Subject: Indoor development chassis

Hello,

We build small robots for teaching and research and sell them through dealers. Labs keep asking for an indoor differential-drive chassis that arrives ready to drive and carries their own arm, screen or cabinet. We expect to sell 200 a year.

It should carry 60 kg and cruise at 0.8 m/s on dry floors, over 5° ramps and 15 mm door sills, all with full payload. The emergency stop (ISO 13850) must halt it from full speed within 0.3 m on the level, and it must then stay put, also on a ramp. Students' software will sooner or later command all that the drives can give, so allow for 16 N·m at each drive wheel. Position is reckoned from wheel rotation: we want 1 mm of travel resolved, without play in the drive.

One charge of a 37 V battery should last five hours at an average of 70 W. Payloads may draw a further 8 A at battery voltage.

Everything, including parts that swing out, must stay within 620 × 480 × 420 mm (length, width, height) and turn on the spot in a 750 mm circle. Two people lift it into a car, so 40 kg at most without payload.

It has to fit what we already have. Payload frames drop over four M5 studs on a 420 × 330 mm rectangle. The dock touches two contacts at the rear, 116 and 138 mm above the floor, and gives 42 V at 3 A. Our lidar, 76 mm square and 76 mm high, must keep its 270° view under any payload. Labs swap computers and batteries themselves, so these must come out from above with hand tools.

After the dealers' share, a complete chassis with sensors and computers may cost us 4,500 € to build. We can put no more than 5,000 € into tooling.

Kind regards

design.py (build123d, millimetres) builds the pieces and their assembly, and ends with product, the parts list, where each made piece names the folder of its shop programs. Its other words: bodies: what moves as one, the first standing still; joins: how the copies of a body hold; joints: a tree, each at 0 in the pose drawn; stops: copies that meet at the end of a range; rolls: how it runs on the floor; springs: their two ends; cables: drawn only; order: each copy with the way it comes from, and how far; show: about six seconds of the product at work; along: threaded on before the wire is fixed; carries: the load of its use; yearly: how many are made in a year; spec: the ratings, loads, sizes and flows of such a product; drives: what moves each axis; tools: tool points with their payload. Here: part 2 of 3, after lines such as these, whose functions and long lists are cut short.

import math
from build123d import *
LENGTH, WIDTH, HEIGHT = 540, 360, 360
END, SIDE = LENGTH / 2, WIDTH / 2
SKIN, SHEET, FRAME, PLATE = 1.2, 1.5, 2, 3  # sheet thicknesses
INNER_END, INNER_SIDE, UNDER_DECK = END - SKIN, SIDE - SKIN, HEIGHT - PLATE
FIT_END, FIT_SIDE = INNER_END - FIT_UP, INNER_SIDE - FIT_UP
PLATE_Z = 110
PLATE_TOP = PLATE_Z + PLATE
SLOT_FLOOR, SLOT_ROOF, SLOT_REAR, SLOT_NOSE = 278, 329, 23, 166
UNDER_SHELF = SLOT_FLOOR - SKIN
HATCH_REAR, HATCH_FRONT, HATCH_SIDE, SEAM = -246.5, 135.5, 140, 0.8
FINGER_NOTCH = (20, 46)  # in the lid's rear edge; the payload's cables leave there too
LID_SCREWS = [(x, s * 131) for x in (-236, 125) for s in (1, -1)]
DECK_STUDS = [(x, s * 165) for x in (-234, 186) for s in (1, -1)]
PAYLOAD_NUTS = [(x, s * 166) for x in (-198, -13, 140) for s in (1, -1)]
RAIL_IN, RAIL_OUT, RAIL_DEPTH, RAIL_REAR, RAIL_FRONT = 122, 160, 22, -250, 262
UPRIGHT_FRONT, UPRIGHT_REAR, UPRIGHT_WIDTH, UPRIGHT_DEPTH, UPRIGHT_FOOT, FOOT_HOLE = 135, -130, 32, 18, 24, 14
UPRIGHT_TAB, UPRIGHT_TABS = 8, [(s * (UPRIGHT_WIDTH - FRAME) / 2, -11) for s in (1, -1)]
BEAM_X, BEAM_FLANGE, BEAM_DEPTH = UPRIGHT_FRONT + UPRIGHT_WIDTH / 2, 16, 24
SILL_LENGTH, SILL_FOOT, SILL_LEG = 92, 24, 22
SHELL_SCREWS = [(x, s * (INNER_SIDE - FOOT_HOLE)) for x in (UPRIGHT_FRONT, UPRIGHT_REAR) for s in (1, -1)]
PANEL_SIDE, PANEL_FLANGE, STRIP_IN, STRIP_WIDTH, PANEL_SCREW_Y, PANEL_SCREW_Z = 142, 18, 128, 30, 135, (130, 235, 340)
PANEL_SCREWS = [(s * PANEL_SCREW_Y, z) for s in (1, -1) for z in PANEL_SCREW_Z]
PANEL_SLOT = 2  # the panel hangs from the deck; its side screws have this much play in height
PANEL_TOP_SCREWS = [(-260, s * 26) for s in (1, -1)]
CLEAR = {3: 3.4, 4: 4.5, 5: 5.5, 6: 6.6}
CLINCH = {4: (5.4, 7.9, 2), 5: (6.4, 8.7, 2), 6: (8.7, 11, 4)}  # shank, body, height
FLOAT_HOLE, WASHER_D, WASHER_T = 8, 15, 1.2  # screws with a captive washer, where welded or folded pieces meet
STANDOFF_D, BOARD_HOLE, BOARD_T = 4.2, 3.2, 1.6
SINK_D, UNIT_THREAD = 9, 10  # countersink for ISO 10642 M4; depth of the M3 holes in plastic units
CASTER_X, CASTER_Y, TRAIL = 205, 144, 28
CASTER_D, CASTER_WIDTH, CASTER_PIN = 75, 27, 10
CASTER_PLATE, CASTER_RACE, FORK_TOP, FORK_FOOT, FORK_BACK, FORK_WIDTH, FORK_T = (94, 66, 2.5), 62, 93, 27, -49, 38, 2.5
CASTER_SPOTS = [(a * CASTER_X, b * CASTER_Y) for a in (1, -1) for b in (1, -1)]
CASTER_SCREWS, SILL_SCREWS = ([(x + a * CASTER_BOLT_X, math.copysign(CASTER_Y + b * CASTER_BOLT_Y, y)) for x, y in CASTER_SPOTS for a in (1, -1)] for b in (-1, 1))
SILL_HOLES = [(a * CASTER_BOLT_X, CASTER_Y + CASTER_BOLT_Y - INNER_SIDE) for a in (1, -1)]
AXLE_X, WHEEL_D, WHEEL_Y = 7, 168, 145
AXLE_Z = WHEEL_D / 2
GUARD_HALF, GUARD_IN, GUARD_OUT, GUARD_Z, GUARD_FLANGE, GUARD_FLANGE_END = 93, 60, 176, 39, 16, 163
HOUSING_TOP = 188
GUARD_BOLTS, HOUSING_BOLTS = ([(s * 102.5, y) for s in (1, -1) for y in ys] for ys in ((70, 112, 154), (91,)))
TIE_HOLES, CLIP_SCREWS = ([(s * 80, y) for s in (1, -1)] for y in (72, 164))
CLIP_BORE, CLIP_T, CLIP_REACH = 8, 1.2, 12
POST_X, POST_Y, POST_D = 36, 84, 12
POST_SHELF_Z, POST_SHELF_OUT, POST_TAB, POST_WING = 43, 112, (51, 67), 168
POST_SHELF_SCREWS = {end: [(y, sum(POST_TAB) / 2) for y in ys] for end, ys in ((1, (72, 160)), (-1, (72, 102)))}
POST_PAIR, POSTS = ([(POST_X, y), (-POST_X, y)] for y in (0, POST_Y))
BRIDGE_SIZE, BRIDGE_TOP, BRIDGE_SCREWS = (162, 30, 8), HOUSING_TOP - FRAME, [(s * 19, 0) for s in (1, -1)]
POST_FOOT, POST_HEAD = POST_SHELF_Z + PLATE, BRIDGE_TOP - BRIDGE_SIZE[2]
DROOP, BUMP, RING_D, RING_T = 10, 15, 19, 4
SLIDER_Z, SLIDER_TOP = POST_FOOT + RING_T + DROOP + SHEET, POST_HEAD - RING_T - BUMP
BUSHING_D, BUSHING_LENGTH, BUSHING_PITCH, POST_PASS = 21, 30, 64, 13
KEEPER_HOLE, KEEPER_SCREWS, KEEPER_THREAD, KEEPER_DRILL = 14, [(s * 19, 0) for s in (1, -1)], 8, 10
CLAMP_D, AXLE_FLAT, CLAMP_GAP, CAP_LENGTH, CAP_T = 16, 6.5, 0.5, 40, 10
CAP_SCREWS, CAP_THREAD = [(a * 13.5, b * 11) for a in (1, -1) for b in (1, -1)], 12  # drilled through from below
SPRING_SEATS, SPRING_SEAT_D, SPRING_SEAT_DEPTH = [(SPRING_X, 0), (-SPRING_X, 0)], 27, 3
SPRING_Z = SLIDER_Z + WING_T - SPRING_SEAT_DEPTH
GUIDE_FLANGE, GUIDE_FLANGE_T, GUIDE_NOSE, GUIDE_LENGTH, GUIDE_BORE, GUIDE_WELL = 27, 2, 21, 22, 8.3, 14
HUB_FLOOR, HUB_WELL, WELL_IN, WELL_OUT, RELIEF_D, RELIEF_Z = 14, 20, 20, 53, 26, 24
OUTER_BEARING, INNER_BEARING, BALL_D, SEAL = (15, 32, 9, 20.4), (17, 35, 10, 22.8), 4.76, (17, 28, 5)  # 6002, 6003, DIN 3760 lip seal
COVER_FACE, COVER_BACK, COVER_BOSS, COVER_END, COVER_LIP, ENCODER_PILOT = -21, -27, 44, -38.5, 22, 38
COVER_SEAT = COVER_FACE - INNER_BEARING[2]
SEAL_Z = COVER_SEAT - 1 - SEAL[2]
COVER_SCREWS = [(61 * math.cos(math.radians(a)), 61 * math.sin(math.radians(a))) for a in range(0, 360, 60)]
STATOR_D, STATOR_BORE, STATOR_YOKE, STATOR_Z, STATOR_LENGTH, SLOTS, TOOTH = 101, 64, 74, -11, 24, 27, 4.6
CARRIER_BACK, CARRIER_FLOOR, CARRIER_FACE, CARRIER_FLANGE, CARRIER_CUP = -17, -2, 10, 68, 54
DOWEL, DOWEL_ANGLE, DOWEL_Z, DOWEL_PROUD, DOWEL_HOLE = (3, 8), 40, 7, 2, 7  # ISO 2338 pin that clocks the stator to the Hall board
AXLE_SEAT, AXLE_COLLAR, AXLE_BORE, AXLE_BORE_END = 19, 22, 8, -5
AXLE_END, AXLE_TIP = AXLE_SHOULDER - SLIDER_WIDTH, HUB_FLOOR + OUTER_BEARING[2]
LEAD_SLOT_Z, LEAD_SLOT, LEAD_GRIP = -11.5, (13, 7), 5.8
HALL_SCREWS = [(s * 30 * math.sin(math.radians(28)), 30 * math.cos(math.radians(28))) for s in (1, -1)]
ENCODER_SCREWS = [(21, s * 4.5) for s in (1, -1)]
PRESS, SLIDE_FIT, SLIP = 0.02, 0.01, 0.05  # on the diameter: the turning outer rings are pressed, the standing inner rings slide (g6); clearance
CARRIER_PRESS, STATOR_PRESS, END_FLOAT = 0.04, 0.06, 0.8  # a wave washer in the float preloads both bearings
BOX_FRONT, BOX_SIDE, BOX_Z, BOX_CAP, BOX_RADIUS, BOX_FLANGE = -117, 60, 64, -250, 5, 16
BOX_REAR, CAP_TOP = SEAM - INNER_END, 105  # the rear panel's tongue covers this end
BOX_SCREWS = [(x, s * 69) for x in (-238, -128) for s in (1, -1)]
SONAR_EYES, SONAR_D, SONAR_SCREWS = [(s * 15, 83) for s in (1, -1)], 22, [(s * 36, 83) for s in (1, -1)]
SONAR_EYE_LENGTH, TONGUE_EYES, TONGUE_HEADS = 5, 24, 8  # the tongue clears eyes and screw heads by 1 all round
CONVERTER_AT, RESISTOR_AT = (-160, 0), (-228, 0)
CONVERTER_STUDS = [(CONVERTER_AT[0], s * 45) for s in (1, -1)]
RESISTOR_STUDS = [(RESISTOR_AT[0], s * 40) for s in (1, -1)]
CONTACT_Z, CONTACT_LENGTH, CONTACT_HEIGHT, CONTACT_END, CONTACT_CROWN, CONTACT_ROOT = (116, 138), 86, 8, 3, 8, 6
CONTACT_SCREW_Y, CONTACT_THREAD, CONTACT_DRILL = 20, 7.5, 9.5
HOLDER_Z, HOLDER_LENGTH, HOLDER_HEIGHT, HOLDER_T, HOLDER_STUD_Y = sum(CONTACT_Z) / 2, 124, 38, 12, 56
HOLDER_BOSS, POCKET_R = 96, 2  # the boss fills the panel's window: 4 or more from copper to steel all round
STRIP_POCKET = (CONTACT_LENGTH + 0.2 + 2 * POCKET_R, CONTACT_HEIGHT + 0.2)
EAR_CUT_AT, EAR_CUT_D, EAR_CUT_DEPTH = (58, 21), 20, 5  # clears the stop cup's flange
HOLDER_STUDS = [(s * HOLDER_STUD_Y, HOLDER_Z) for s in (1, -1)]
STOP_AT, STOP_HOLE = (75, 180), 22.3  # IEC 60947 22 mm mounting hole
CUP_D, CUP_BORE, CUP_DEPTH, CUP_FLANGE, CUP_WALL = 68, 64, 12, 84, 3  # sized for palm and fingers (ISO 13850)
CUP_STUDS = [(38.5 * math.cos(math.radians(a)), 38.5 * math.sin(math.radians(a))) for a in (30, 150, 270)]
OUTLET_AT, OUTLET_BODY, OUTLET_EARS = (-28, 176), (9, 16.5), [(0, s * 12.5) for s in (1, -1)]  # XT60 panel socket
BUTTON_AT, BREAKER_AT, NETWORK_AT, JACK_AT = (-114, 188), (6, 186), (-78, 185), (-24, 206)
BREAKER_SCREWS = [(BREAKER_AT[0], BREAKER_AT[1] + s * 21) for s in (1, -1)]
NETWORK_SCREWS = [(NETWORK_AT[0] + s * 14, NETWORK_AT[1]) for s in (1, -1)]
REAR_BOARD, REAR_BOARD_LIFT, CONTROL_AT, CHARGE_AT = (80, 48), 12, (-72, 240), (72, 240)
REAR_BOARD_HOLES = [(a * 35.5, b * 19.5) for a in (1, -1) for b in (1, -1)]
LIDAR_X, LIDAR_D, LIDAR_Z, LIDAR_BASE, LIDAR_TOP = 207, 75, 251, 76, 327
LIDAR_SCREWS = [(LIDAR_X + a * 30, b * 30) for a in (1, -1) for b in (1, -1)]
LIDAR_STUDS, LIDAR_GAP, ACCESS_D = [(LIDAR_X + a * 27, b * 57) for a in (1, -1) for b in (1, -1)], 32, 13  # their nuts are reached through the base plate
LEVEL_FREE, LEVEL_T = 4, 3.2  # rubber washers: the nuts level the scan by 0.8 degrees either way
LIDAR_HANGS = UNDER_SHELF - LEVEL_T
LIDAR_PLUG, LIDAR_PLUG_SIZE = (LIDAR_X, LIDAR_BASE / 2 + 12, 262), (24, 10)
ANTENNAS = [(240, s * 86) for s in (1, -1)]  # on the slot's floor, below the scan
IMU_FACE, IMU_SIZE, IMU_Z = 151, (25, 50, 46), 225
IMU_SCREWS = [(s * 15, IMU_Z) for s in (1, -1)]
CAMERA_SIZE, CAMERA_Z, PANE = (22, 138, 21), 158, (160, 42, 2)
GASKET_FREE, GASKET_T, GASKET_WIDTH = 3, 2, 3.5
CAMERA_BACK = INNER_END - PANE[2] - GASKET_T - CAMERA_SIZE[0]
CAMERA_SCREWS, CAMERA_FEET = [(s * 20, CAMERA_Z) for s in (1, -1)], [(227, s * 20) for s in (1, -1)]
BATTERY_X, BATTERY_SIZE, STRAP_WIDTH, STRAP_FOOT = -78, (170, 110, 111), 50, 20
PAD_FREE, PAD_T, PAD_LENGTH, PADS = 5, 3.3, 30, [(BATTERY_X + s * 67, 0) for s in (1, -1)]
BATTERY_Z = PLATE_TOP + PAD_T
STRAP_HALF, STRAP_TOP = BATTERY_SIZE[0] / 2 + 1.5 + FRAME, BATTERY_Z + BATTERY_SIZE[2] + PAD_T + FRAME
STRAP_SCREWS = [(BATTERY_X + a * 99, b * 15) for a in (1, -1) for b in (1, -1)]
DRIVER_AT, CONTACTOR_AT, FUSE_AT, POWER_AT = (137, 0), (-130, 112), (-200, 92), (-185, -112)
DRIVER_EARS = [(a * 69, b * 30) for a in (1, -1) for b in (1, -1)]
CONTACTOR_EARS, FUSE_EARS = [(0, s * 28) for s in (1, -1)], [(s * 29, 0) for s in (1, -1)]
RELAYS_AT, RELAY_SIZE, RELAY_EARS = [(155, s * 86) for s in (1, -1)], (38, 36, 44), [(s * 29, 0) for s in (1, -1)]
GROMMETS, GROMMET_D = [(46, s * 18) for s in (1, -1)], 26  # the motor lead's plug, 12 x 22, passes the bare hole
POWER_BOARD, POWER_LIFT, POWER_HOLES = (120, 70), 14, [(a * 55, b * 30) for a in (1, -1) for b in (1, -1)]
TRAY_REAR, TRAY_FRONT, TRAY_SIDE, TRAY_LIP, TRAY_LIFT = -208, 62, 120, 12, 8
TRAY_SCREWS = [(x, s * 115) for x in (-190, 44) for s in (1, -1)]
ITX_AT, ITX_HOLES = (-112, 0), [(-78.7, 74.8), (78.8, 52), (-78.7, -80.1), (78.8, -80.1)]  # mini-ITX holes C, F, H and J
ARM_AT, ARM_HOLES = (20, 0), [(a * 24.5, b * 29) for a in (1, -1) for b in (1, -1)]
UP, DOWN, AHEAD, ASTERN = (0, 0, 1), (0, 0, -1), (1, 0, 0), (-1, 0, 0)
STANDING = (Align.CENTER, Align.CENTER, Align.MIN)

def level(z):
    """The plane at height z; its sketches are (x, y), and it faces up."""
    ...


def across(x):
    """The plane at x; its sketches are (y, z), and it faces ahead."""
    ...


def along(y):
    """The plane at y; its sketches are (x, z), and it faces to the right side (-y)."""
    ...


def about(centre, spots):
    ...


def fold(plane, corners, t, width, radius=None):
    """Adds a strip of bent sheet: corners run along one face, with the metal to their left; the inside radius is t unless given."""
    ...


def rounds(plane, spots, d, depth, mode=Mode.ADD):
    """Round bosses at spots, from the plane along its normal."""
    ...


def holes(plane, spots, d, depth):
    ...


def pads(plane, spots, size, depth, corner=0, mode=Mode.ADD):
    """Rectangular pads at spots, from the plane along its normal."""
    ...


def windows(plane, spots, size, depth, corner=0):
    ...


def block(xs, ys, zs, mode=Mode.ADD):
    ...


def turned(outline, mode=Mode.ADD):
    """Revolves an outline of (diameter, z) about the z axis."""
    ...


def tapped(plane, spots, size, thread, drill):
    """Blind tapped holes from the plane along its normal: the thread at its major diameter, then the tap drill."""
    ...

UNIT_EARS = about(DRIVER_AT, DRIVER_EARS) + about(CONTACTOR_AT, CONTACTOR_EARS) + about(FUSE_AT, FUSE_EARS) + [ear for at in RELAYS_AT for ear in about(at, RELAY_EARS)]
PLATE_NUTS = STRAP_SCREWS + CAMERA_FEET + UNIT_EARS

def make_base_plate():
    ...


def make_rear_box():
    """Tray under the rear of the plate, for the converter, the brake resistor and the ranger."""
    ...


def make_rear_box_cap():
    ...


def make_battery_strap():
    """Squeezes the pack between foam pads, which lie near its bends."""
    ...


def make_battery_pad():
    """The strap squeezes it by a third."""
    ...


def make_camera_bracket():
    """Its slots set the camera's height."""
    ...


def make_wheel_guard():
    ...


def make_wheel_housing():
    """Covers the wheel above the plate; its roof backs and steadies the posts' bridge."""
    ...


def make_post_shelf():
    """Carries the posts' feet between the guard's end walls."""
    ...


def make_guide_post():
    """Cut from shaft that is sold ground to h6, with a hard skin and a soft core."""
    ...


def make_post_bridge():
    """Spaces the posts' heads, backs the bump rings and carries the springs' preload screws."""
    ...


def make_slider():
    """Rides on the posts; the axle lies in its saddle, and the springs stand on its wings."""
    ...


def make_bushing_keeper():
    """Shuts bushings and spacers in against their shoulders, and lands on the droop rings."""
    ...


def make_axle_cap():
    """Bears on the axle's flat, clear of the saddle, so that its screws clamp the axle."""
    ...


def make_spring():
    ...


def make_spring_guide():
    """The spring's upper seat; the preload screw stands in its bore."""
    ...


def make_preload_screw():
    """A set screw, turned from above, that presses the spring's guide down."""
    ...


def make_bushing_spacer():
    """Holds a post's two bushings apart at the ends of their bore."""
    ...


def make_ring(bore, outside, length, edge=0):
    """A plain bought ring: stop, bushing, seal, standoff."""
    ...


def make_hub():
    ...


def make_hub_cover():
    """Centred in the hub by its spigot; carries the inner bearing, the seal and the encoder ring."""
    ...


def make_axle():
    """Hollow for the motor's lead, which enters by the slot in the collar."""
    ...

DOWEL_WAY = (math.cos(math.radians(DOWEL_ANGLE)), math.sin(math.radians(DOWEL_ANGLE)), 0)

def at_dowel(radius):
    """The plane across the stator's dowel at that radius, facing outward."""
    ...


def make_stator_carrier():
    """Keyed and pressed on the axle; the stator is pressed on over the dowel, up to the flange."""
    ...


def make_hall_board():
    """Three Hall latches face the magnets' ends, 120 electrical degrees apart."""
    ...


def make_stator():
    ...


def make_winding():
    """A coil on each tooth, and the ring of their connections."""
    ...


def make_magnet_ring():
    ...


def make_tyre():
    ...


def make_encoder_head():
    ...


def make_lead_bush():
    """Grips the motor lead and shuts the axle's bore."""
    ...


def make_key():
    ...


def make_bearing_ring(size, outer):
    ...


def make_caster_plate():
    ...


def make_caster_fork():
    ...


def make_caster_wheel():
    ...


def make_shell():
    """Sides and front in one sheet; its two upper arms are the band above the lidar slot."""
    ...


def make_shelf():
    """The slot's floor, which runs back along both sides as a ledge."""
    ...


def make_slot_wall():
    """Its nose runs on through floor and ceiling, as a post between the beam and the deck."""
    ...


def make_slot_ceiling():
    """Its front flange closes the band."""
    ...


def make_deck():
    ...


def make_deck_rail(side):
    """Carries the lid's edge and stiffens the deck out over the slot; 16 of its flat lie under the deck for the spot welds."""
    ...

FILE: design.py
def make_upright(height, tabbed=False):
    """A channel on the side wall, with a foot on the base plate; shelf or deck lies on its end, and the shelf's slots or notches place it."""
    half, bend = UPRIGHT_WIDTH / 2, 2 * FRAME
    with BuildPart() as upright:
        fold(level(bend), [(half, -UPRIGHT_DEPTH), (half, 0), (-half, 0), (-half, -UPRIGHT_DEPTH)], FRAME, height - bend)
        for s in (1, -1):
            block((s * half, s * (half - FRAME)), (-UPRIGHT_DEPTH, -bend - FRAME), (0, bend))
        fold(across(bend - half), [(-UPRIGHT_FOOT, 0), (0, 0), (0, height)], FRAME, 2 * (half - bend))
        if tabbed:
            pads(level(height), UPRIGHT_TABS, (FRAME, UPRIGHT_TAB), SKIN)
        holes(level(0), [(0, -FOOT_HOLE)], CLINCH[5][0], FRAME)
    return upright.part


def make_sill():
    with BuildPart() as sill:
        fold(across(-SILL_LENGTH / 2), [(-SILL_FOOT, 0), (0, 0), (0, SILL_LEG)], PLATE, SILL_LENGTH)
        holes(level(0), SILL_HOLES, CLINCH[6][0], PLATE)
    return sill.part


def make_panel_strip():
    """The rear panel's landing behind each return of the shell."""
    with BuildPart() as strip:
        pads(level(0), [(STRIP_WIDTH / 2, 0)], (STRIP_WIDTH, PANEL_SCREW_Z[-1] - PANEL_SCREW_Z[0] + 20), SHEET, 2)
        holes(level(0), [(PANEL_SCREW_Y - STRIP_IN, z - PANEL_SCREW_Z[1]) for z in PANEL_SCREW_Z], CLINCH[4][0], SHEET)
    return strip.part


def make_lid():
    with BuildPart() as lid:
        pads(level(UNDER_DECK), [((HATCH_REAR + HATCH_FRONT) / 2, 0)], (HATCH_FRONT - HATCH_REAR - 2 * SEAM, 2 * (HATCH_SIDE - SEAM)), PLATE, 3 - SEAM)
        windows(level(UNDER_DECK), [(HATCH_REAR + SEAM, 0)], (2 * FINGER_NOTCH[0], FINGER_NOTCH[1]), PLATE, 8)
        with Locations(*on_level(HEIGHT, LID_SCREWS)):
            CounterSinkHole(CLEAR[4] / 2, SINK_D / 2, counter_sink_angle=90)
    return lid.part


def make_shelf_beam():
    """Leads the load on the slot wall's nose out to the front uprights."""
    with BuildPart() as beam:
        fold(along(FIT_SIDE), [(BEAM_X + BEAM_FLANGE, UNDER_SHELF), (BEAM_X, UNDER_SHELF), (BEAM_X, UNDER_SHELF - BEAM_DEPTH)], PLATE, 2 * FIT_SIDE)
    return beam.part


def make_rear_panel():
    """Its tongue runs down over the end of the rear box."""
    wall = across(-END)
    with BuildPart() as panel:
        fold(along(RAIL_IN), [(PANEL_FLANGE - END, UNDER_DECK), (-END, UNDER_DECK), (-END, PLATE_Z)], SKIN, 2 * RAIL_IN)
        block((-END, -INNER_END), (SEAM - PANEL_SIDE, PANEL_SIDE - SEAM), (PLATE_Z, UNDER_DECK - 2 * SKIN))
        pads(wall, [(0, PLATE_Z)], (2 * BOX_SIDE, 2 * (PLATE_Z - BOX_Z)), SKIN, 2)
        holes(level(UNDER_DECK - SKIN), PANEL_TOP_SCREWS, CLINCH[4][0], SKIN)
        with BuildSketch(wall):
            with Locations(*PANEL_SCREWS):
                SlotCenterToCenter(PANEL_SLOT, CLEAR[4], rotation=90)
        extrude(amount=SKIN, mode=Mode.SUBTRACT)
        holes(wall, SONAR_EYES, TONGUE_EYES, SKIN)
        holes(wall, SONAR_SCREWS, TONGUE_HEADS, SKIN)
        windows(wall, [(0, HOLDER_Z)], (HOLDER_BOSS + 0.6, HOLDER_HEIGHT + 0.6), SKIN)
        holes(wall, [STOP_AT], CUP_D + 0.4, SKIN)
        holes(wall, about(STOP_AT, CUP_STUDS) + HOLDER_STUDS, 3, SKIN)
        holes(wall, [BUTTON_AT], 19.3, SKIN)
        holes(wall, [JACK_AT], 8.3, SKIN)
        windows(wall, [BREAKER_AT], (16, 30), SKIN, 1)
        windows(wall, [NETWORK_AT], (17, 16), SKIN, 1)
        windows(wall, [OUTLET_AT], [size + 0.6 for size in OUTLET_BODY], SKIN, 1)
        holes(wall, BREAKER_SCREWS + NETWORK_SCREWS + about(OUTLET_AT, OUTLET_EARS), CLEAR[3], SKIN)
        holes(wall, about(CONTROL_AT, REAR_BOARD_HOLES) + about(CHARGE_AT, REAR_BOARD_HOLES), STANDOFF_D, SKIN)
    return panel.part


def make_computer_shelf():
    """Lies on the ledges and lifts out through the hatch."""
    top = SLOT_FLOOR + TRAY_LIP
    with BuildPart() as shelf:
        fold(along(TRAY_SIDE), [(TRAY_REAR, top), (TRAY_REAR, SLOT_FLOOR), (TRAY_FRONT, SLOT_FLOOR), (TRAY_FRONT, top)], SKIN, 2 * TRAY_SIDE)
        holes(level(SLOT_FLOOR), TRAY_SCREWS, CLEAR[4], SKIN)
        holes(level(SLOT_FLOOR), about(ITX_AT, ITX_HOLES) + about(ARM_AT, ARM_HOLES), STANDOFF_D, SKIN)
        windows(level(SLOT_FLOOR), [ITX_AT], (120, 120), SKIN, 10)
    return shelf.part


def make_lidar_bracket():
    """Hangs under the slot's floor on four legs, with the lidar's plug between them; its rear tab carries the inertial sensor."""
    under, half, leg = LIDAR_Z - SHEET, LIDAR_BASE / 2 + 1, LIDAR_BASE / 2 + 8
    with BuildPart() as bracket:
        hat = [(leg, under), (leg, LIDAR_HANGS - SHEET), (leg + 20, LIDAR_HANGS - SHEET)]
        fold(across(LIDAR_X - half), [(-y, z) for y, z in hat[::-1]] + hat, SHEET, 2 * half)
        windows(level(under), [(LIDAR_X, s * (leg + 20)) for s in (1, -1)], (LIDAR_GAP, 2 * (leg + 20 - half)), LIDAR_HANGS - under)
        fold(along(IMU_SIZE[1] / 2), [(IMU_FACE + SHEET, IMU_Z - 20), (IMU_FACE + SHEET, under), (LIDAR_X, under)], SHEET, IMU_SIZE[1])
        holes(level(under), LIDAR_SCREWS, CLEAR[3], SHEET)
        holes(level(LIDAR_HANGS - SHEET), LIDAR_STUDS, CLEAR[4], SHEET)
        holes(across(IMU_FACE), IMU_SCREWS, CLEAR[3], SHEET)
    return bracket.part


def make_camera_pane():
    with BuildPart() as pane:
        pads(level(0), [(0, 0)], PANE[:2], PANE[2], 4)
    return pane.part


def make_camera_gasket():
    """Keeps dust from between lenses and pane, which squeezes it by a third."""
    with BuildPart() as gasket:
        pads(level(0), [(0, 0)], CAMERA_SIZE[1:], GASKET_FREE, 3)
        windows(level(0), [(0, 0)], [size - 2 * GASKET_WIDTH for size in CAMERA_SIZE[1:]], GASKET_FREE, 2)
    return gasket.part


# ---------------------------------------------------------------- rear panel fittings: (y, z) of the panel is (x, y), and z points inward from its outer face


def make_contact_holder():
    """Each strip lies in a pocket that is closed all round."""
    with BuildPart() as holder:
        Box(HOLDER_LENGTH, HOLDER_HEIGHT, HOLDER_T, align=STANDING)
        for s in (1, -1):
            block((s * HOLDER_BOSS / 2, s * HOLDER_LENGTH), (-HOLDER_HEIGHT, HOLDER_HEIGHT), (0, SKIN), Mode.SUBTRACT)
        windows(level(0), [(0, z - HOLDER_Z) for z in CONTACT_Z], STRIP_POCKET, CONTACT_ROOT, POCKET_R)
        holes(level(0), [EAR_CUT_AT], EAR_CUT_D, EAR_CUT_DEPTH)
        holes(level(0), [(s * CONTACT_SCREW_Y, z - HOLDER_Z) for s in (1, -1) for z in CONTACT_Z], CLEAR[4], HOLDER_T)
        holes(level(0), about((0, -HOLDER_Z), HOLDER_STUDS), CLEAR[3], HOLDER_T)
    return holder.part


def make_charging_strip():
    """Crowned, so that it meets the dock's spring when the robot stands a little askew."""
    half = CONTACT_LENGTH / 2
    with BuildPart() as strip:
        with BuildSketch(along(CONTACT_HEIGHT / 2)) as outline:
            with BuildLine():
                Polyline((-half, -CONTACT_END), (-half, CONTACT_ROOT), (half, CONTACT_ROOT), (half, -CONTACT_END))
                ThreePointArc((half, -CONTACT_END), (0, -CONTACT_CROWN), (-half, -CONTACT_END))
            make_face()
            fillet(outline.vertices().group_by(Axis.Y)[0], 2)
        extrude(amount=CONTACT_HEIGHT, dir=(0, -1, 0))
        tapped(Plane((0, 0, CONTACT_ROOT), z_dir=DOWN, x_dir=AHEAD), [(CONTACT_SCREW_Y, 0), (-CONTACT_SCREW_Y, 0)], 4, CONTACT_THREAD, CONTACT_DRILL)
    return strip.part


def make_stop_cup():
    """The button's head stands 4 proud of the panel for a palm, yet behind the strips' crowns, and has 16 all round for the fingers that reset it."""
    bottom = CUP_DEPTH + CUP_WALL
    with BuildPart() as cup:
        turned([(CUP_BORE + 2, 0), (CUP_D, 0), (CUP_D, SKIN), (CUP_FLANGE, SKIN), (CUP_FLANGE, SKIN + CUP_WALL), (CUP_D, SKIN + CUP_WALL), (CUP_D, bottom),
                (STOP_HOLE, bottom), (STOP_HOLE, CUP_DEPTH), (CUP_BORE, CUP_DEPTH), (CUP_BORE, 1)])
        holes(level(SKIN), CUP_STUDS, CLEAR[3], CUP_WALL)
    return cup.part


def make_board(size, spots):
    with BuildPart() as board:
        pads(level(0), [(0, 0)], size, BOARD_T, 2)
        holes(level(0), spots, BOARD_HOLE, BOARD_T)
    return board.part


def make_power_board():
    return make_board(POWER_BOARD, POWER_HOLES)


def make_control_board():
    return make_board(REAR_BOARD, REAR_BOARD_HOLES)


def make_charge_board():
    return make_board(REAR_BOARD, REAR_BOARD_HOLES)


# ---------------------------------------------------------------- bought units


def make_stop_button():
    with BuildPart() as button:
        turned([(0, -16), (22, -16), (30, -14.5), (32, -12), (32, -8), (18, -7), (18, -4), (28, -4), (28, 0), (22, 0), (22, 16), (20.5, 16), (20.5, 48), (0, 48)])
    return button.part


def make_power_button():
    with BuildPart() as button:
        turned([(0, -4), (15, -4), (15, -2.5), (20, -2.5), (22, -1), (22, 0), (19, 0), (19, 18), (17.5, 18), (17.5, 34), (0, 34)])
    return button.part


def make_jack():
    with BuildPart() as jack:
        turned([(5.6, -2), (10, -2), (10, 0), (8, 0), (8, 8), (6.5, 8), (6.5, 13), (0, 13), (0, -1), (2, -1), (2, 7), (5.6, 7)])
    return jack.part


def make_antenna():
    with BuildPart() as antenna:
        turned([(0, -3), (26, -3), (28, -2), (28, 0), (12, 0), (12, 10), (6, 10), (6, 16), (0, 16)])
    return antenna.part


def make_breaker():
    with BuildPart() as breaker:
        pads(level(SKIN), [(0, 0)], (19, 52), 36, 1)
        with BuildSketch(across(-7.5)):
            Polygon((-14, SKIN), (-14, -1), (0, -1), (14, -6), (14, SKIN), align=None)
        extrude(amount=15, dir=AHEAD)
        holes(level(SKIN), about([-v for v in BREAKER_AT], BREAKER_SCREWS), 3, UNIT_THREAD)
    return breaker.part


def make_network_socket():
    with BuildPart() as socket:
        pads(level(SKIN), [(0, 0)], (36, 18), 7, 3)
        pads(level(0), [(0, 0)], (16.4, 15.4), 30, 1)
        windows(level(0), [(0, 0)], (12, 9), 14)
        holes(level(SKIN), about([-v for v in NETWORK_AT], NETWORK_SCREWS), 3, 7)
    return socket.part


def make_outlet():
    with BuildPart() as outlet:
        pads(level(SKIN), [(0, 0)], (16, 34), 5, 4)
        pads(level(0), [(0, 0)], OUTLET_BODY, 17, 1)
        holes(level(0), [(0, 3.6), (0, -3.6)], 3.5, 8)
        holes(level(SKIN), OUTLET_EARS, 3, 5)
    return outlet.part


def make_sonar():
    z = SONAR_EYES[0][1]
    with BuildPart() as sonar:
        pads(level(SKIN), [(0, z)], (82, 28), 16, 3)
        rounds(level(-SONAR_EYE_LENGTH), SONAR_EYES, SONAR_D, SONAR_EYE_LENGTH + SKIN)
        holes(level(-SONAR_EYE_LENGTH), SONAR_EYES, SONAR_D - 6, 3)
        holes(level(SKIN), SONAR_SCREWS, 3, UNIT_THREAD)
    return sonar.part


def make_lug():
    with BuildPart() as lug:
        turned([(4.3, 0), (8, 0), (8, 0.8), (4.3, 0.8)])
        block((3, 8), (-2, 2), (0, 0.8))
        block((7, 14), (-2, 2), (0, 4))
    return lug.part


def make_lidar():
    with BuildPart() as lidar:
        pads(level(LIDAR_Z), [(LIDAR_X, 0)], (LIDAR_BASE, LIDAR_BASE), 22, 4)
        rounds(level(LIDAR_Z), [(LIDAR_X, 0)], LIDAR_D, LIDAR_TOP - LIDAR_Z)
        chamfer(lidar.edges().group_by(Axis.Z)[-1], 1)
        pads(along(LIDAR_PLUG[1]), [LIDAR_PLUG[::2]], LIDAR_PLUG_SIZE, LIDAR_PLUG[1] - LIDAR_BASE / 2, 1)
        holes(level(LIDAR_Z), LIDAR_SCREWS, 3, 8)
    return lidar.part


def make_imu():
    with BuildPart() as imu:
        pads(across(IMU_FACE), [(0, IMU_Z)], IMU_SIZE[1:], -IMU_SIZE[0], 2)
        rounds(across(IMU_FACE - IMU_SIZE[0]), [(-15, IMU_Z)], 8, -7)
        holes(across(IMU_FACE), IMU_SCREWS, 3, -8)
    return imu.part


def make_camera():
    with BuildPart() as camera:
        pads(across(CAMERA_BACK), [(0, CAMERA_Z)], CAMERA_SIZE[1:], CAMERA_SIZE[0], 3)
        holes(across(CAMERA_BACK + CAMERA_SIZE[0]), [(y, CAMERA_Z) for y in (-45, -10, 30)], 12, -1.5)
        holes(across(CAMERA_BACK), CAMERA_SCREWS, 3, 8)
    return camera.part


def make_battery():
    with BuildPart() as battery:
        pads(level(0), [(0, 0)], BATTERY_SIZE[:2], BATTERY_SIZE[2], 4)
        pads(across(-BATTERY_SIZE[0] / 2), [(40, 89)], (18, 10), -8, 2)
    return battery.part


def make_eared_unit(size, ears, foot):
    """A boxed unit on a foot plate, 3 thick, with M4 fixing holes."""
    with BuildPart() as unit:
        pads(level(0), [(0, 0)], foot, 3, 3)
        pads(level(0), [(0, 0)], size[:2], size[2], 2)
        holes(level(0), ears, CLEAR[4], 3)
    return unit.part


DRIVER_SIZE, DRIVER_PLUG_Z = (126, 97, 31), 37
DRIVER_PLUGS = {"left": (-51, 30), "right": (-51, -30), "supply": (-27, 0), "brake": (-27, -32), "can": (-27, 32)}


def make_driver():
    with BuildPart() as driver:
        add(make_eared_unit(DRIVER_SIZE, DRIVER_EARS, (150, 97)))
        pads(level(DRIVER_SIZE[2]), DRIVER_PLUGS.values(), (12, 22), DRIVER_PLUG_Z - DRIVER_SIZE[2], 1)
        windows(level(DRIVER_SIZE[2]), [(25, y) for y in range(-40, 41, 8)], (64, 4), -6)
    return driver.part


ITX_PORTS, ITX_PORT_Y, ITX_PORT_Z = dict(zip(("supply", "network", "control", "user", "imu", "camera", "lidar"), range(-60, 61, 20))), 70, 16


def make_computer():
    with BuildPart() as board:
        add(make_board((170, 170), ITX_HOLES))
        pads(level(BOARD_T), [(x, ITX_PORT_Y) for x in ITX_PORTS.values()], (16, 22), ITX_PORT_Z - BOARD_T)
        pads(level(BOARD_T), [(0, -66)], (72, 24), 8)
    return board.part


def make_cooler():
    with BuildPart() as cooler:
        pads(level(BOARD_T), [(0, 0)], (80, 80), 20, 2)
        windows(level(BOARD_T + 4), [(0, y) for y in range(-35, 36, 7)], (80, 4), 16)
        pads(level(BOARD_T + 20), [(0, 0)], (70, 70), 12, 5)
        turned([(26, BOARD_T + 22), (66, BOARD_T + 22), (66, BOARD_T + 32), (26, BOARD_T + 32)], Mode.SUBTRACT)
    return cooler.part


def make_user_computer():
    with BuildPart() as board:
        add(make_board((56, 85), ARM_HOLES))
        pads(level(BOARD_T), [(-9, 32), (9, 32)], (15, 20), ITX_PORT_Z - BOARD_T)
        pads(level(BOARD_T), [(0, 0)], (22, 22), 9)
    return board.part


def make_grommet():
    with BuildPart() as grommet:
        turned([(LEAD_GRIP, -1.5), (GROMMET_D + 1, -1.5), (GROMMET_D + 2, 0), (GROMMET_D, 0), (GROMMET_D, PLATE), (GROMMET_D + 4, PLATE), (GROMMET_D + 4, PLATE + 1.5), (LEAD_GRIP, PLATE + 1.5)])
    return grommet.part


def make_cable_clip():
    loop = [(-CLIP_REACH, CLIP_BORE / 2 + CLIP_T)]
    with BuildPart() as clip:
        rounds(across(-5), loop, CLIP_BORE + 2 * CLIP_T, 10)
        block((-5, 5), (-CLIP_REACH, 5), (0, 2 * CLIP_T))
        holes(across(-5), loop, CLIP_BORE, 10)
        holes(level(0), [(0, 0)], CLEAR[4], 2 * CLIP_T)
    return clip.part


# ---------------------------------------------------------------- fasteners


def make_screw(d, length, cap=False):
    """ISO 7380 button head, or ISO 4762 socket cap."""
    head, high, key = {4: (7, 4, 3), 6: (10, 6, 5)}[d] if cap else {3: (5.7, 1.65, 2), 4: (7.6, 2.2, 2.5), 5: (9.5, 2.75, 3), 6: (10.5, 3.3, 4)}[d]
    crown = [(head, high - 0.6), (head - 1, high)] if cap else [(head, 0.15 * high), (0.88 * head, 0.5 * high), (0.5 * head, high)]
    with BuildPart() as screw:
        turned([(0, -length), (0.8 * d, -length), (d, 0.1 * d - length), (d, 0), (head, 0), *crown, (0, high)])
        with BuildSketch(level(high)):
            RegularPolygon(key / 2, 6, major_radius=False)
        extrude(amount=-0.6 * high, mode=Mode.SUBTRACT)
    return screw.part


def make_washer_screw(d, length):
    """A button head with a captive washer, which bears on z = 0."""
    with BuildPart() as screw:
        with Locations((0, 0, WASHER_T)):
            add(make_screw(d, length))
        Cylinder(WASHER_D / 2, WASHER_T, align=STANDING)
    return screw.part


def make_dowel():
    with BuildPart() as dowel:
        Cylinder(DOWEL[0] / 2, DOWEL[1], align=STANDING)
        chamfer(dowel.edges().filter_by(GeomType.CIRCLE), 0.3)
    return dowel.part


def make_sunk_screw():
    """ISO 10642 M4 x 8."""
    with BuildPart() as screw:
        turned([(0, -8), (3.2, -8), (4, -7.6), (4, 2 - SINK_D / 2), (SINK_D, 0), (0, 0)])
        with BuildSketch():
            RegularPolygon(2.5 / 2, 6, major_radius=False)
        extrude(amount=-1.5, mode=Mode.SUBTRACT)
    return screw.part


def make_nut(d, flats, high):
    with BuildPart() as nut:
        with BuildSketch():
            RegularPolygon(flats / 2, 6, major_radius=False, rotation=30)
        extrude(amount=high)
        Hole(d / 2)
    return nut.part


def make_clinch_nut(d):
    shank, body, high = CLINCH[d]
    with BuildPart() as nut:
        turned([(d, -0.9), (shank, -0.9), (shank, 0), (body, 0), (body, high), (d, high)])
    return nut.part


def make_stud(d, length):
    with BuildPart() as stud:
        Cylinder(d / 2, length, align=STANDING)
        chamfer(stud.edges().sort_by(Axis.Z)[-1], 0.1 * d)
    return stud.part


# ---------------------------------------------------------------- places


def on_level(z, spots, facing=UP):
    return [Location(Plane((x, y, z), x_dir=AHEAD, z_dir=facing)) for x, y in spots]


def on_wall(x, spots, facing=AHEAD):
    return [Location(Plane((x, y, z), x_dir=(0, 1, 0), z_dir=facing)) for y, z in spots]


def on_sides(x):
    return [Location((x, s * INNER_SIDE, PLATE_TOP), (0, 0, 90 - s * 90)) for s in (1, -1)]


def within(frames, places):
    return [frame * place for frame in frames for place in places]


HANDS = ("left", "right")
CORNERS = ("front left", "front right", "rear left", "rear right")
DRIVES = [Location((AXLE_X, 0, 0), (0, 0, turn)) for turn in (0, 180)]
HUBS = within(DRIVES, [Location(Plane((0, WHEEL_Y, AXLE_Z), x_dir=ASTERN, z_dir=(0, 1, 0)))])
SPRINGS = about((0, POST_Y), SPRING_SEATS)
CASTERS = [Location((x, y, 0), (0, 0, 0 if x > 0 else 180)) for x, y in CASTER_SPOTS]
CASTER_WHEELS = within(CASTERS, [Location((-TRAIL, 0, CASTER_D / 2), (90, 0, 0))])
SILLS = on_sides(CASTER_X) + on_sides(-CASTER_X)
ON_PLATE, ON_TRAY, ON_PANEL = PLATE_Z + POWER_LIFT, SLOT_FLOOR + TRAY_LIFT, REAR_BOARD_LIFT - END
COMPUTER_HOLES = about(ITX_AT, ITX_HOLES) + about(ARM_AT, ARM_HOLES)
PANEL_BOARD_HOLES = about(CONTROL_AT, REAR_BOARD_HOLES) + about(CHARGE_AT, REAR_BOARD_HOLES)
LUGS = [(CONTACT_SCREW_Y, z) for z in CONTACT_Z]
HOLDER_BACK, CUP_FLOOR = HOLDER_T - END, CUP_DEPTH - END


def spread(places, piece):
    return [place * piece for place in places]


if __name__ == "__main__":
    m3x6, m3x8, m4x6, m4x8, m4x10, m4x12, m6x12 = (make_screw(*size) for size in ((3, 6), (3, 8), (4, 6), (4, 8), (4, 10), (4, 12), (6, 12)))
    clinch4, clinch6, locknut3, locknut4 = make_clinch_nut(4), make_clinch_nut(6), make_nut(3, 5.5, 4), make_nut(4, 7, 5)
    stop_ring, bushing = make_ring(POST_D - 0.2, RING_D, RING_T), make_ring(POST_D + 0.04, BUSHING_D - PRESS, BUSHING_LENGTH, 0.4)
    assembly = Compound(children=[
        Location() * make_base_plate(),  # Base plate-1
        *spread(on_level(PLATE_TOP, CASTER_SCREWS), clinch6),  # Caster nut
        *spread(on_level(PLATE_Z, PLATE_NUTS, DOWN) + on_level(PLATE_TOP, BOX_SCREWS), clinch4),  # Plate nut
        *spread(CASTERS, make_caster_plate()),  # Caster plate
        *spread(CASTERS, make_caster_fork()),  # Caster fork
        *spread(CASTER_WHEELS, make_caster_wheel()),  # Caster wheel
        *spread(on_level(PLATE_Z - CASTER_PLATE[2], CASTER_SCREWS, DOWN), make_washer_screw(6, 12)),  # Caster screw

        *spread(DRIVES, make_wheel_guard()),  # Wheel guard
        *spread(DRIVES, make_wheel_housing()),  # Wheel housing
        *spread(within(DRIVES, on_level(PLATE_TOP + FRAME, GUARD_BOLTS + HOUSING_BOLTS)), clinch4),  # Housing nut
        *spread(within(DRIVES, on_level(PLATE_Z, HOUSING_BOLTS, DOWN)), make_screw(4, 8, cap=True)),  # Housing screw
        *spread(within(DRIVES, on_level(PLATE_Z - FRAME, GUARD_BOLTS, DOWN)), m4x10),  # Guard screw
        *spread(within(DRIVES, on_level(BRIDGE_TOP, CLIP_SCREWS, DOWN)), clinch4),  # Clip nut
        *spread(within(DRIVES, on_level(HOUSING_TOP, CLIP_SCREWS)), make_cable_clip()),  # Cable clip
        *spread(within(DRIVES, on_level(HOUSING_TOP + 2 * CLIP_T, CLIP_SCREWS)), m4x8),  # Clip screw
        *spread(DRIVES, make_post_shelf()),  # Post shelf
        *spread(within(DRIVES, [place for s, spots in POST_SHELF_SCREWS.items() for place in on_wall(s * (GUARD_HALF - FRAME - PLATE), spots, (-s, 0, 0))]), clinch4),  # Post shelf nut
        *spread(within(DRIVES, [place for s, spots in POST_SHELF_SCREWS.items() for place in on_wall(s * GUARD_HALF, spots, (s, 0, 0))]), m4x8),  # Post shelf screw
        *spread(within(DRIVES, on_level(POST_FOOT, POSTS)), make_guide_post()),  # Guide post
        *spread(within(DRIVES, on_level(POST_SHELF_Z, POSTS, DOWN)), m6x12),  # Post foot screw
        *spread(within(DRIVES, on_level(POST_HEAD, [(0, POST_Y)])), make_post_bridge()),  # Post bridge
        *spread(within(DRIVES, on_level(BRIDGE_TOP, POSTS)), m6x12),  # Post head screw
        *spread(within(DRIVES, on_level(HOUSING_TOP, about((0, POST_Y), BRIDGE_SCREWS))), make_washer_screw(5, 12)),  # Bridge screw
        *spread(within(DRIVES, on_level(POST_FOOT, POSTS)), stop_ring),  # Droop ring
        *spread(within(DRIVES, on_level(SLIDER_TOP + BUMP, POSTS)), stop_ring),  # Bump ring
        *spread(within(DRIVES, on_level(SPRING_Z, SPRINGS)), make_spring()),  # Spring
        *spread(within(DRIVES, on_level(POST_HEAD, SPRINGS, DOWN)), make_spring_guide()),  # Spring guide
        *spread(within(DRIVES, on_level(POST_HEAD - GUIDE_WELL, SPRINGS)), make_preload_screw()),  # Preload screw
        *spread(within(DRIVES, on_level(SLIDER_Z, [(0, POST_Y)])), make_slider()),  # Slider
        *spread(within(DRIVES, on_level(SLIDER_Z, POSTS) + on_level(SLIDER_Z + BUSHING_PITCH, POSTS)), bushing),  # Ball bushing
        *spread(within(DRIVES, on_level(SLIDER_Z + BUSHING_LENGTH, POSTS)), make_bushing_spacer()),  # Bushing spacer
        *spread(within(DRIVES, on_level(SLIDER_Z - SHEET, [(0, POST_Y)])), make_bushing_keeper()),  # Bushing keeper
        *spread(within(DRIVES, on_level(SLIDER_Z - SHEET, about((0, POST_Y), KEEPER_SCREWS), DOWN)), m4x8),  # Keeper screw
        *spread(within(DRIVES, on_level(AXLE_Z + AXLE_FLAT, [(0, POST_Y)])), make_axle_cap()),  # Axle cap
        *spread(within(DRIVES, on_level(AXLE_Z + AXLE_FLAT + CAP_T, about((0, POST_Y), CAP_SCREWS))), make_screw(6, 20, cap=True)),  # Cap screw
        *spread(HUBS, make_axle()),  # Axle
        *spread(HUBS, make_key()),  # Key
        *spread(within(HUBS, [Pos(Z=AXLE_END)]), make_lead_bush()),  # Lead bush
        *spread(HUBS, make_stator_carrier()),  # Stator carrier
        *spread(within(HUBS, [Location(at_dowel(STATOR_BORE / 2 + DOWEL_PROUD - DOWEL[1]))]), make_dowel()),  # Stator dowel
        *spread(HUBS, make_stator()),  # Stator
        *spread(HUBS, make_winding()),  # Winding
        *spread(within(HUBS, [Pos(Z=CARRIER_BACK - BOARD_T)]), make_hall_board()),  # Hall board
        *spread(within(HUBS, on_level(CARRIER_BACK - BOARD_T, HALL_SCREWS, DOWN)), m3x6),  # Hall screw
        *spread(HUBS, make_encoder_head()),  # Encoder head
        *spread(within(HUBS, on_level(CARRIER_FACE, ENCODER_SCREWS)), make_screw(3, 20)),  # Encoder screw
        *spread(within(HUBS, [Pos(Z=HUB_FLOOR - END_FLOAT)]), make_ring(OUTER_BEARING[0] + 0.3, AXLE_SEAT + 0.5, END_FLOAT)),  # Wave washer
        *spread(HUBS, make_hub()),  # Hub
        *spread(HUBS, make_magnet_ring()),  # Magnet ring
        *spread(HUBS, make_tyre()),  # Tyre
        *spread(within(HUBS, [Pos(Z=HUB_FLOOR)]), make_bearing_ring(OUTER_BEARING, True)),  # Hub bearing outer
        *spread(within(HUBS, [Pos(Z=HUB_FLOOR)]), make_bearing_ring(OUTER_BEARING, False)),  # Hub bearing inner
        *spread(HUBS, make_hub_cover()),  # Hub cover
        *spread(within(HUBS, [Pos(Z=COVER_SEAT)]), make_bearing_ring(INNER_BEARING, True)),  # Cover bearing outer
        *spread(within(HUBS, [Pos(Z=COVER_SEAT)]), make_bearing_ring(INNER_BEARING, False)),  # Cover bearing inner
        *spread(within(HUBS, [Pos(Z=SEAL_Z)]), make_ring(*SEAL, 0.4)),  # Shaft seal
        *spread(within(HUBS, [Pos(Z=COVER_FACE)]), make_ring(ENCODER_PILOT + 0.1, ENCODER_PILOT + 6, 1.5, 0.3)),  # Encoder ring
        *spread(within(HUBS, on_level(COVER_BACK, COVER_SCREWS, DOWN)), m4x12),  # Cover screw
        Location() * make_rear_box(),  # Rear box-1
        Location() * make_rear_box_cap(),  # Rear box cap-1
        *spread(on_level(BOX_Z, CONVERTER_STUDS + RESISTOR_STUDS), make_stud(4, 12)),  # Box stud
        Location((*CONVERTER_AT, BOX_Z + SKIN)) * make_eared_unit((74, 74, 32), [(0, y) for _, y in CONVERTER_STUDS], (74, 102)),  # Converter-1
        Location((*RESISTOR_AT, BOX_Z + SKIN)) * make_eared_unit((24, 64, 20), [(0, y) for _, y in RESISTOR_STUDS], (24, 92)),  # Brake resistor-1
        *spread(on_level(BOX_Z + SKIN + 3, CONVERTER_STUDS + RESISTOR_STUDS), locknut4),  # Box nut
        Location(across(BOX_REAR)) * make_sonar(),  # Ultrasonic ranger-1
        *spread(on_wall(BOX_REAR, SONAR_SCREWS, ASTERN), m3x8),  # Ranger screw
        *spread(on_level(PLATE_Z - SKIN, BOX_SCREWS, DOWN), m4x8),  # Box screw
        *spread(on_level(PLATE_Z, GROMMETS), make_grommet()),  # Grommet
        *spread(on_level(SLOT_FLOOR, ANTENNAS, DOWN), make_antenna()),  # Antenna
        *spread(on_level(UNDER_SHELF, ANTENNAS, DOWN), make_nut(12, 16, 3)),  # Antenna nut
        Location((*DRIVER_AT, PLATE_TOP)) * make_driver(),  # Servo driver-1
        Location((*CONTACTOR_AT, PLATE_TOP)) * make_eared_unit((30, 42, 40), CONTACTOR_EARS, (30, 68)),  # Contactor-1
        Location((*FUSE_AT, PLATE_TOP)) * make_eared_unit((44, 22, 20), FUSE_EARS, (70, 22)),  # Main fuse-1
        *spread(on_level(PLATE_TOP, RELAYS_AT), make_eared_unit(RELAY_SIZE, RELAY_EARS, (68, RELAY_SIZE[1]))),  # Brake relay
        *spread(on_level(PLATE_TOP + 3, UNIT_EARS), m4x8),  # Unit screw
        *spread(on_level(PLATE_Z, about(POWER_AT, POWER_HOLES)), make_ring(3, STANDOFF_D, POWER_LIFT)),  # Plate standoff
        Location((*POWER_AT, ON_PLATE)) * make_power_board(),  # Power board-1
        *spread(on_level(ON_PLATE + BOARD_T, about(POWER_AT, POWER_HOLES)), m3x6),  # Power board screw
        *spread(on_level(PLATE_TOP, PADS) + on_level(STRAP_TOP - FRAME, PADS, DOWN), make_battery_pad()),  # Battery pad
        Location((BATTERY_X, 0, BATTERY_Z)) * make_battery(),  # Battery-1
        Location() * make_battery_strap(),  # Battery strap-1
        *spread(on_level(PLATE_TOP + FRAME, STRAP_SCREWS), m4x8),  # Strap screw
        Location() * make_camera_bracket(),  # Camera bracket-1
        Location() * make_camera(),  # Depth camera-1
        *spread(on_wall(CAMERA_BACK + CAMERA_SIZE[0], [(0, CAMERA_Z)]), make_camera_gasket()),  # Camera gasket
        *spread(on_wall(CAMERA_BACK - SHEET, CAMERA_SCREWS, ASTERN), m3x8),  # Camera screw
        *spread(on_level(PLATE_TOP + SHEET, CAMERA_FEET), m4x8),  # Camera foot screw
        Location() * make_shell(),  # Shell-1
        *spread(on_sides(UPRIGHT_FRONT), make_upright(UNDER_SHELF - PLATE_TOP, tabbed=True)),  # Front upright
        *spread(on_sides(UPRIGHT_REAR), make_upright(UNDER_DECK - PLATE_TOP)),  # Rear upright
        *spread(SILLS, make_sill()),  # Sill
        *spread(within(SILLS, on_level(PLATE, SILL_HOLES)), clinch6),  # Sill nut
        *spread(on_level(PLATE_Z - CASTER_PLATE[2], SILL_SCREWS, DOWN), make_washer_screw(6, 16)),  # Sill screw
        *spread(on_level(PLATE_TOP + FRAME, SHELL_SCREWS), make_clinch_nut(5)),  # Foot nut
        *spread(on_level(PLATE_Z, SHELL_SCREWS, DOWN), make_washer_screw(5, 10)),  # Shell screw
        *spread([Location(Plane((-INNER_END, s * STRIP_IN, PANEL_SCREW_Z[1]), x_dir=(0, s, 0), z_dir=AHEAD)) for s in (1, -1)], make_panel_strip()),  # Panel strip
        *spread(on_wall(SHEET - INNER_END, PANEL_SCREWS), clinch4),  # Strip nut
        Location() * make_shelf(),  # Shelf-1
        *spread(on_level(SLOT_FLOOR, LIDAR_STUDS, DOWN), make_stud(4, 15)),  # Lidar stud
        *spread(on_level(LIDAR_HANGS, LIDAR_STUDS), make_ring(3.8, 14, LEVEL_FREE)),  # Levelling washer
        *spread(on_level(UNDER_SHELF, TRAY_SCREWS, DOWN), clinch4),  # Ledge nut
        Location() * make_shelf_beam(),  # Shelf beam-1
        Location() * make_slot_wall(),  # Slot wall-1
        Location() * make_slot_ceiling(),  # Slot ceiling-1
        Location() * make_deck(),  # Deck-1
        Location() * make_deck_rail(1),  # Left deck rail-1
        Location() * make_deck_rail(-1),  # Right deck rail-1
        *spread(on_level(UNDER_DECK - FRAME, LID_SCREWS, DOWN), clinch4),  # Rail nut
        *spread(on_level(UNDER_DECK, PAYLOAD_NUTS, DOWN), clinch6),  # Payload nut
        *spread(on_level(UNDER_DECK, DECK_STUDS), make_stud(5, 8)),  # Deck stud
        Location() * make_lidar_bracket(),  # Lidar bracket-1
        Location() * make_lidar(),  # Lidar-1
        *spread(on_level(LIDAR_Z - SHEET, LIDAR_SCREWS, DOWN), m3x8),  # Lidar screw
        Location() * make_imu(),  # Inertial sensor-1
        *spread(on_wall(IMU_FACE + SHEET, IMU_SCREWS), m3x8),  # Sensor screw
        *spread(on_level(LIDAR_HANGS - SHEET, LIDAR_STUDS, DOWN), locknut4),  # Lidar nut
        *spread(on_wall(INNER_END, [(0, CAMERA_Z)], ASTERN), make_camera_pane()),  # Camera pane
        Location() * make_rear_panel(),  # Rear panel-1
        *spread(on_level(UNDER_DECK - SKIN, PANEL_TOP_SCREWS, DOWN), clinch4),  # Panel nut
        *spread(on_wall(-END, PANEL_SCREWS, ASTERN), m4x6),  # Panel screw
        *spread(on_level(HEIGHT, PANEL_TOP_SCREWS), make_sunk_screw()),  # Panel top screw
        *spread(on_wall(-END, [(0, HOLDER_Z)]), make_contact_holder()),  # Contact holder
        *spread(on_wall(-END, [(0, z) for z in CONTACT_Z]), make_charging_strip()),  # Charging strip
        *spread(on_wall(HOLDER_BACK, LUGS), make_lug()),  # Ring terminal
        *spread(on_wall(HOLDER_BACK + 0.8, LUGS) + on_wall(HOLDER_BACK, [(-y, z) for y, z in LUGS]), m4x12),  # Contact screw
        *spread(on_wall(-END, HOLDER_STUDS), make_stud(3, 18)),  # Holder stud
        *spread(on_wall(HOLDER_BACK, HOLDER_STUDS), locknut3),  # Holder nut
        *spread(on_wall(-END, [STOP_AT]), make_stop_cup()),  # Stop cup
        *spread(on_wall(-END, about(STOP_AT, CUP_STUDS)), make_stud(3, 10)),  # Cup stud
        *spread(on_wall(CUP_WALL - INNER_END, about(STOP_AT, CUP_STUDS)), locknut3),  # Cup nut
        *spread(on_wall(CUP_FLOOR, [STOP_AT]), make_stop_button()),  # Stop button
        *spread(on_wall(CUP_FLOOR + CUP_WALL, [STOP_AT]), make_nut(22, 27, 5)),  # Stop button nut
        *spread(on_wall(-END, [BUTTON_AT]), make_power_button()),  # Power button
        *spread(on_wall(-INNER_END, [BUTTON_AT]), make_nut(19, 22, 3)),  # Power button nut
        *spread(on_wall(-END, [JACK_AT]), make_jack()),  # Charge socket
        *spread(on_wall(-INNER_END, [JACK_AT]), make_nut(8, 13, 4)),  # Charge socket nut
        *spread(on_wall(-END, [BREAKER_AT]), make_breaker()),  # Main switch
        *spread(on_wall(-END, [NETWORK_AT]), make_network_socket()),  # Network socket
        *spread(on_wall(-END, BREAKER_SCREWS + NETWORK_SCREWS, ASTERN), m3x8),  # Fitting screw
        *spread(on_wall(-END, [OUTLET_AT]), make_outlet()),  # User outlet
        *spread(on_wall(-END, about(OUTLET_AT, OUTLET_EARS), ASTERN), m3x6),  # Outlet screw
        *spread(on_wall(-END, PANEL_BOARD_HOLES), make_ring(3, STANDOFF_D, REAR_BOARD_LIFT)),  # Panel standoff
        *spread(on_wall(ON_PANEL, [CONTROL_AT]), make_control_board()),  # Control board
        *spread(on_wall(ON_PANEL, [CHARGE_AT]), make_charge_board()),  # Charge board
        *spread(on_wall(ON_PANEL + BOARD_T, PANEL_BOARD_HOLES), m3x6),  # Rear board screw
        Location() * make_computer_shelf(),  # Computer shelf-1
        *spread(on_level(SLOT_FLOOR, COMPUTER_HOLES), make_ring(3, STANDOFF_D, TRAY_LIFT)),  # Shelf standoff
        Location((*ITX_AT, ON_TRAY)) * make_computer(),  # Navigation computer-1
        Location((*ITX_AT, ON_TRAY)) * make_cooler(),  # Computer fan-1
        Location((*ARM_AT, ON_TRAY)) * make_user_computer(),  # User computer-1
        *spread(on_level(ON_TRAY + BOARD_T, COMPUTER_HOLES), m3x6),  # Computer screw
        *spread(on_level(SLOT_FLOOR + SKIN, TRAY_SCREWS), m4x6),  # Computer shelf screw
        Location() * make_lid(),  # Lid-1
        *spread(on_level(HEIGHT, LID_SCREWS), make_sunk_screw()),  # Lid screw
    ])


# ---------------------------------------------------------------- product

WHITE, BLACK, PALE = "white paint", "#2c2c2e paint", "#dedede paint"


def made(folder, material, finish):
    return {"folder": folder, "material": material, "finish": finish}


def bought(name, finish, grams, material, **more):
    return {"bought": name, "finish": finish, "grams": grams, "material": material, **more}


def standard(name, finish, *pieces):
    return {piece: {"bought": name, "finish": finish} for piece in pieces}


def thread(d, pitch, start, stop, male=False):
    return {"male": male, "d": d, "pitch": pitch, "from": list(start), "to": list(stop)}


def m3_holes(plane, spots, depth):
    return [thread(3, 0.5, plane.from_local_coords((*spot, 0)), plane.from_local_coords((*spot, depth))) for spot in spots]


def panel_nut(d, pitch, high, material):
    return bought(f"panel nut M{d} x {pitch}", "nickel", 3, material, threads=[thread(d, pitch, (0, 0, 0), (0, 0, high))])


def washer_screw(d, pitch, length, grams):
    return bought(f"button head screw M{d} x {length} with captive washer {WASHER_D}", "blackened steel", grams, "steel", threads=[thread(d, pitch, (0, 0, 0), (0, 0, WASHER_T - length), True)])


def many(name, count, batch=0):
    """The names of count copies; batch 1 is the next count of them."""
    return [f"{name}-{batch * count + k + 1}" for k in range(count)]


def each(side, **counts):
    return [copy for name, count in counts.items() for copy in many(name.replace("_", " "), count, side)]


def joined(copies, host, how):
    return [[copy, host, how] for copy in copies]


def put(copies, way=None, travel=20):
    step = {"put": [copies] if isinstance(copies, str) else copies}
    return step | {"from": list(way), "travel": travel} if way else step


def group(name, *steps):
    return {"group": name, "steps": list(steps)}


def drive_joins(side):
    n = side + 1
    return [
        *joined(each(side, Housing_nut=8, Clip_nut=2), f"Wheel housing-{n}", "press"),
        *joined(many("Post shelf nut", 4, side), f"Post shelf-{n}", "press"),
        *[[ring, post, "press"] for ring, post in zip(each(side, Droop_ring=2, Bump_ring=2), 2 * many("Guide post", 2, side))],
        *joined(each(side, Stator_carrier=1, Key=1, Lead_bush=1), f"Axle-{n}", "press"),
        *joined(each(side, Stator=1, Stator_dowel=1), f"Stator carrier-{n}", "press"),
        [f"Hub bearing outer-{n}", f"Hub-{n}", "press"],
        *joined(each(side, Magnet_ring=1, Tyre=1), f"Hub-{n}", "glue"),
        *joined(each(side, Cover_bearing_outer=1, Shaft_seal=1), f"Hub cover-{n}", "press"),
        [f"Encoder ring-{n}", f"Hub cover-{n}", "glue"],
    ]


def caster_screw_steps(name, outward):
    """Each fork's tail is swivelled aside for the screw that lies over it."""
    return [put(many(name, 2, k), DOWN, 120) | {"aside": {copy: [0, math.copysign(WASHER_D / 2, outward * y), 0] for copy in each(k, Caster_fork=1, Caster_wheel=1)}} for k, (_, y) in enumerate(CASTER_SPOTS)]


def drive_steps(side):
    """One drive unit, built and preloaded aside, and raised into its housing, which is screwed down first.
    The cover goes on the axle before the rotor, which is then let down on two guide pins through the cover's screw holes, so that the magnets stay off the stator."""
    n, hand, s = side + 1, HANDS[side], 1 - 2 * side
    out, inward, shelf_screws, shelf_nuts = (0, s, 0), (0, -s, 0), many("Post shelf screw", 4, side), many("Post shelf nut", 4, side)
    bushings = many("Ball bushing", 4, side)
    radial = tuple((HUBS[side] * Pos(*DOWEL_WAY)).position - HUBS[side].position)
    return [
        group(f"{hand} stator", put(f"Stator carrier-{n}"), put(f"Stator dowel-{n}", radial), put(each(side, Stator=1, Winding=1), out, 40), put(f"Hall board-{n}", inward), put(many("Hall screw", 2, side), inward),
              put(f"Encoder head-{n}", inward, 30), put(many("Encoder screw", 2, side), out)),
        group(f"{hand} rotor", put(f"Hub-{n}"), put(each(side, Hub_bearing_outer=1, Hub_bearing_inner=1), inward, 60), put(f"Magnet ring-{n}", inward, 50), put(f"Tyre-{n}", inward, 60)),
        group(f"{hand} cover", put(f"Hub cover-{n}"), put(f"Shaft seal-{n}", out, 30), put(each(side, Cover_bearing_outer=1, Cover_bearing_inner=1), out), put(f"Encoder ring-{n}", out)),
        group(f"{hand} motor", put(f"Axle-{n}"), put(f"Key-{n}", UP), put(f"@{hand} stator", out, 60), put(f"@{hand} cover", inward, 80), put(f"Wave washer-{n}", out),
              put(f"@{hand} rotor", out, 60), put(many("Cover screw", 6, side), inward), put(f"Lead bush-{n}", inward)),
        group(f"{hand} carriage", put(f"Slider-{n}"), put(bushings[2:], DOWN, 100), put(many("Bushing spacer", 2, side), DOWN, 70), put(bushings[:2], DOWN, 40),
              put(f"Bushing keeper-{n}", DOWN), put(many("Keeper screw", 2, side), DOWN),
              put(f"@{hand} motor", out, 60), put(f"Axle cap-{n}", UP, 80), put(many("Cap screw", 4, side), UP, 90)),
        group(f"{hand} post shelf", put(f"Post shelf-{n}"), put(shelf_nuts[:2], (-s, 0, 0)), put(shelf_nuts[2:], (s, 0, 0))),
        group(f"{hand} drive", put(f"Wheel guard-{n}"), put(f"@{hand} post shelf", DOWN, 40), put(shelf_screws[:2], (s, 0, 0)), put(shelf_screws[2:], (-s, 0, 0)),
              put(many("Guide post", 2, side), UP, 80), put(many("Droop ring", 2, side), UP, 150), put(f"@{hand} carriage", UP, 200),
              put(many("Bump ring", 2, side), UP, 80), put(many("Spring", 2, side), UP, 120), put(many("Spring guide", 2, side), UP, 40),
              put(f"Post bridge-{n}", UP), put(many("Preload screw", 2, side), UP, 60), put(many("Post head screw", 2, side), UP), put(many("Post foot screw", 2, side), DOWN)),
        group(f"{hand} housing", put(f"Wheel housing-{n}"), put(many("Housing nut", 8, side), UP), put(many("Clip nut", 2, side), DOWN)),
        put(f"@{hand} housing", UP), put(many("Housing screw", 2, side), DOWN),
        put(f"@{hand} drive", DOWN, 140), put(many("Guard screw", 6, side), DOWN), put(many("Bridge screw", 2, side), UP), put(many("Cable clip", 2, side), UP), put(many("Clip screw", 2, side), UP),
    ]
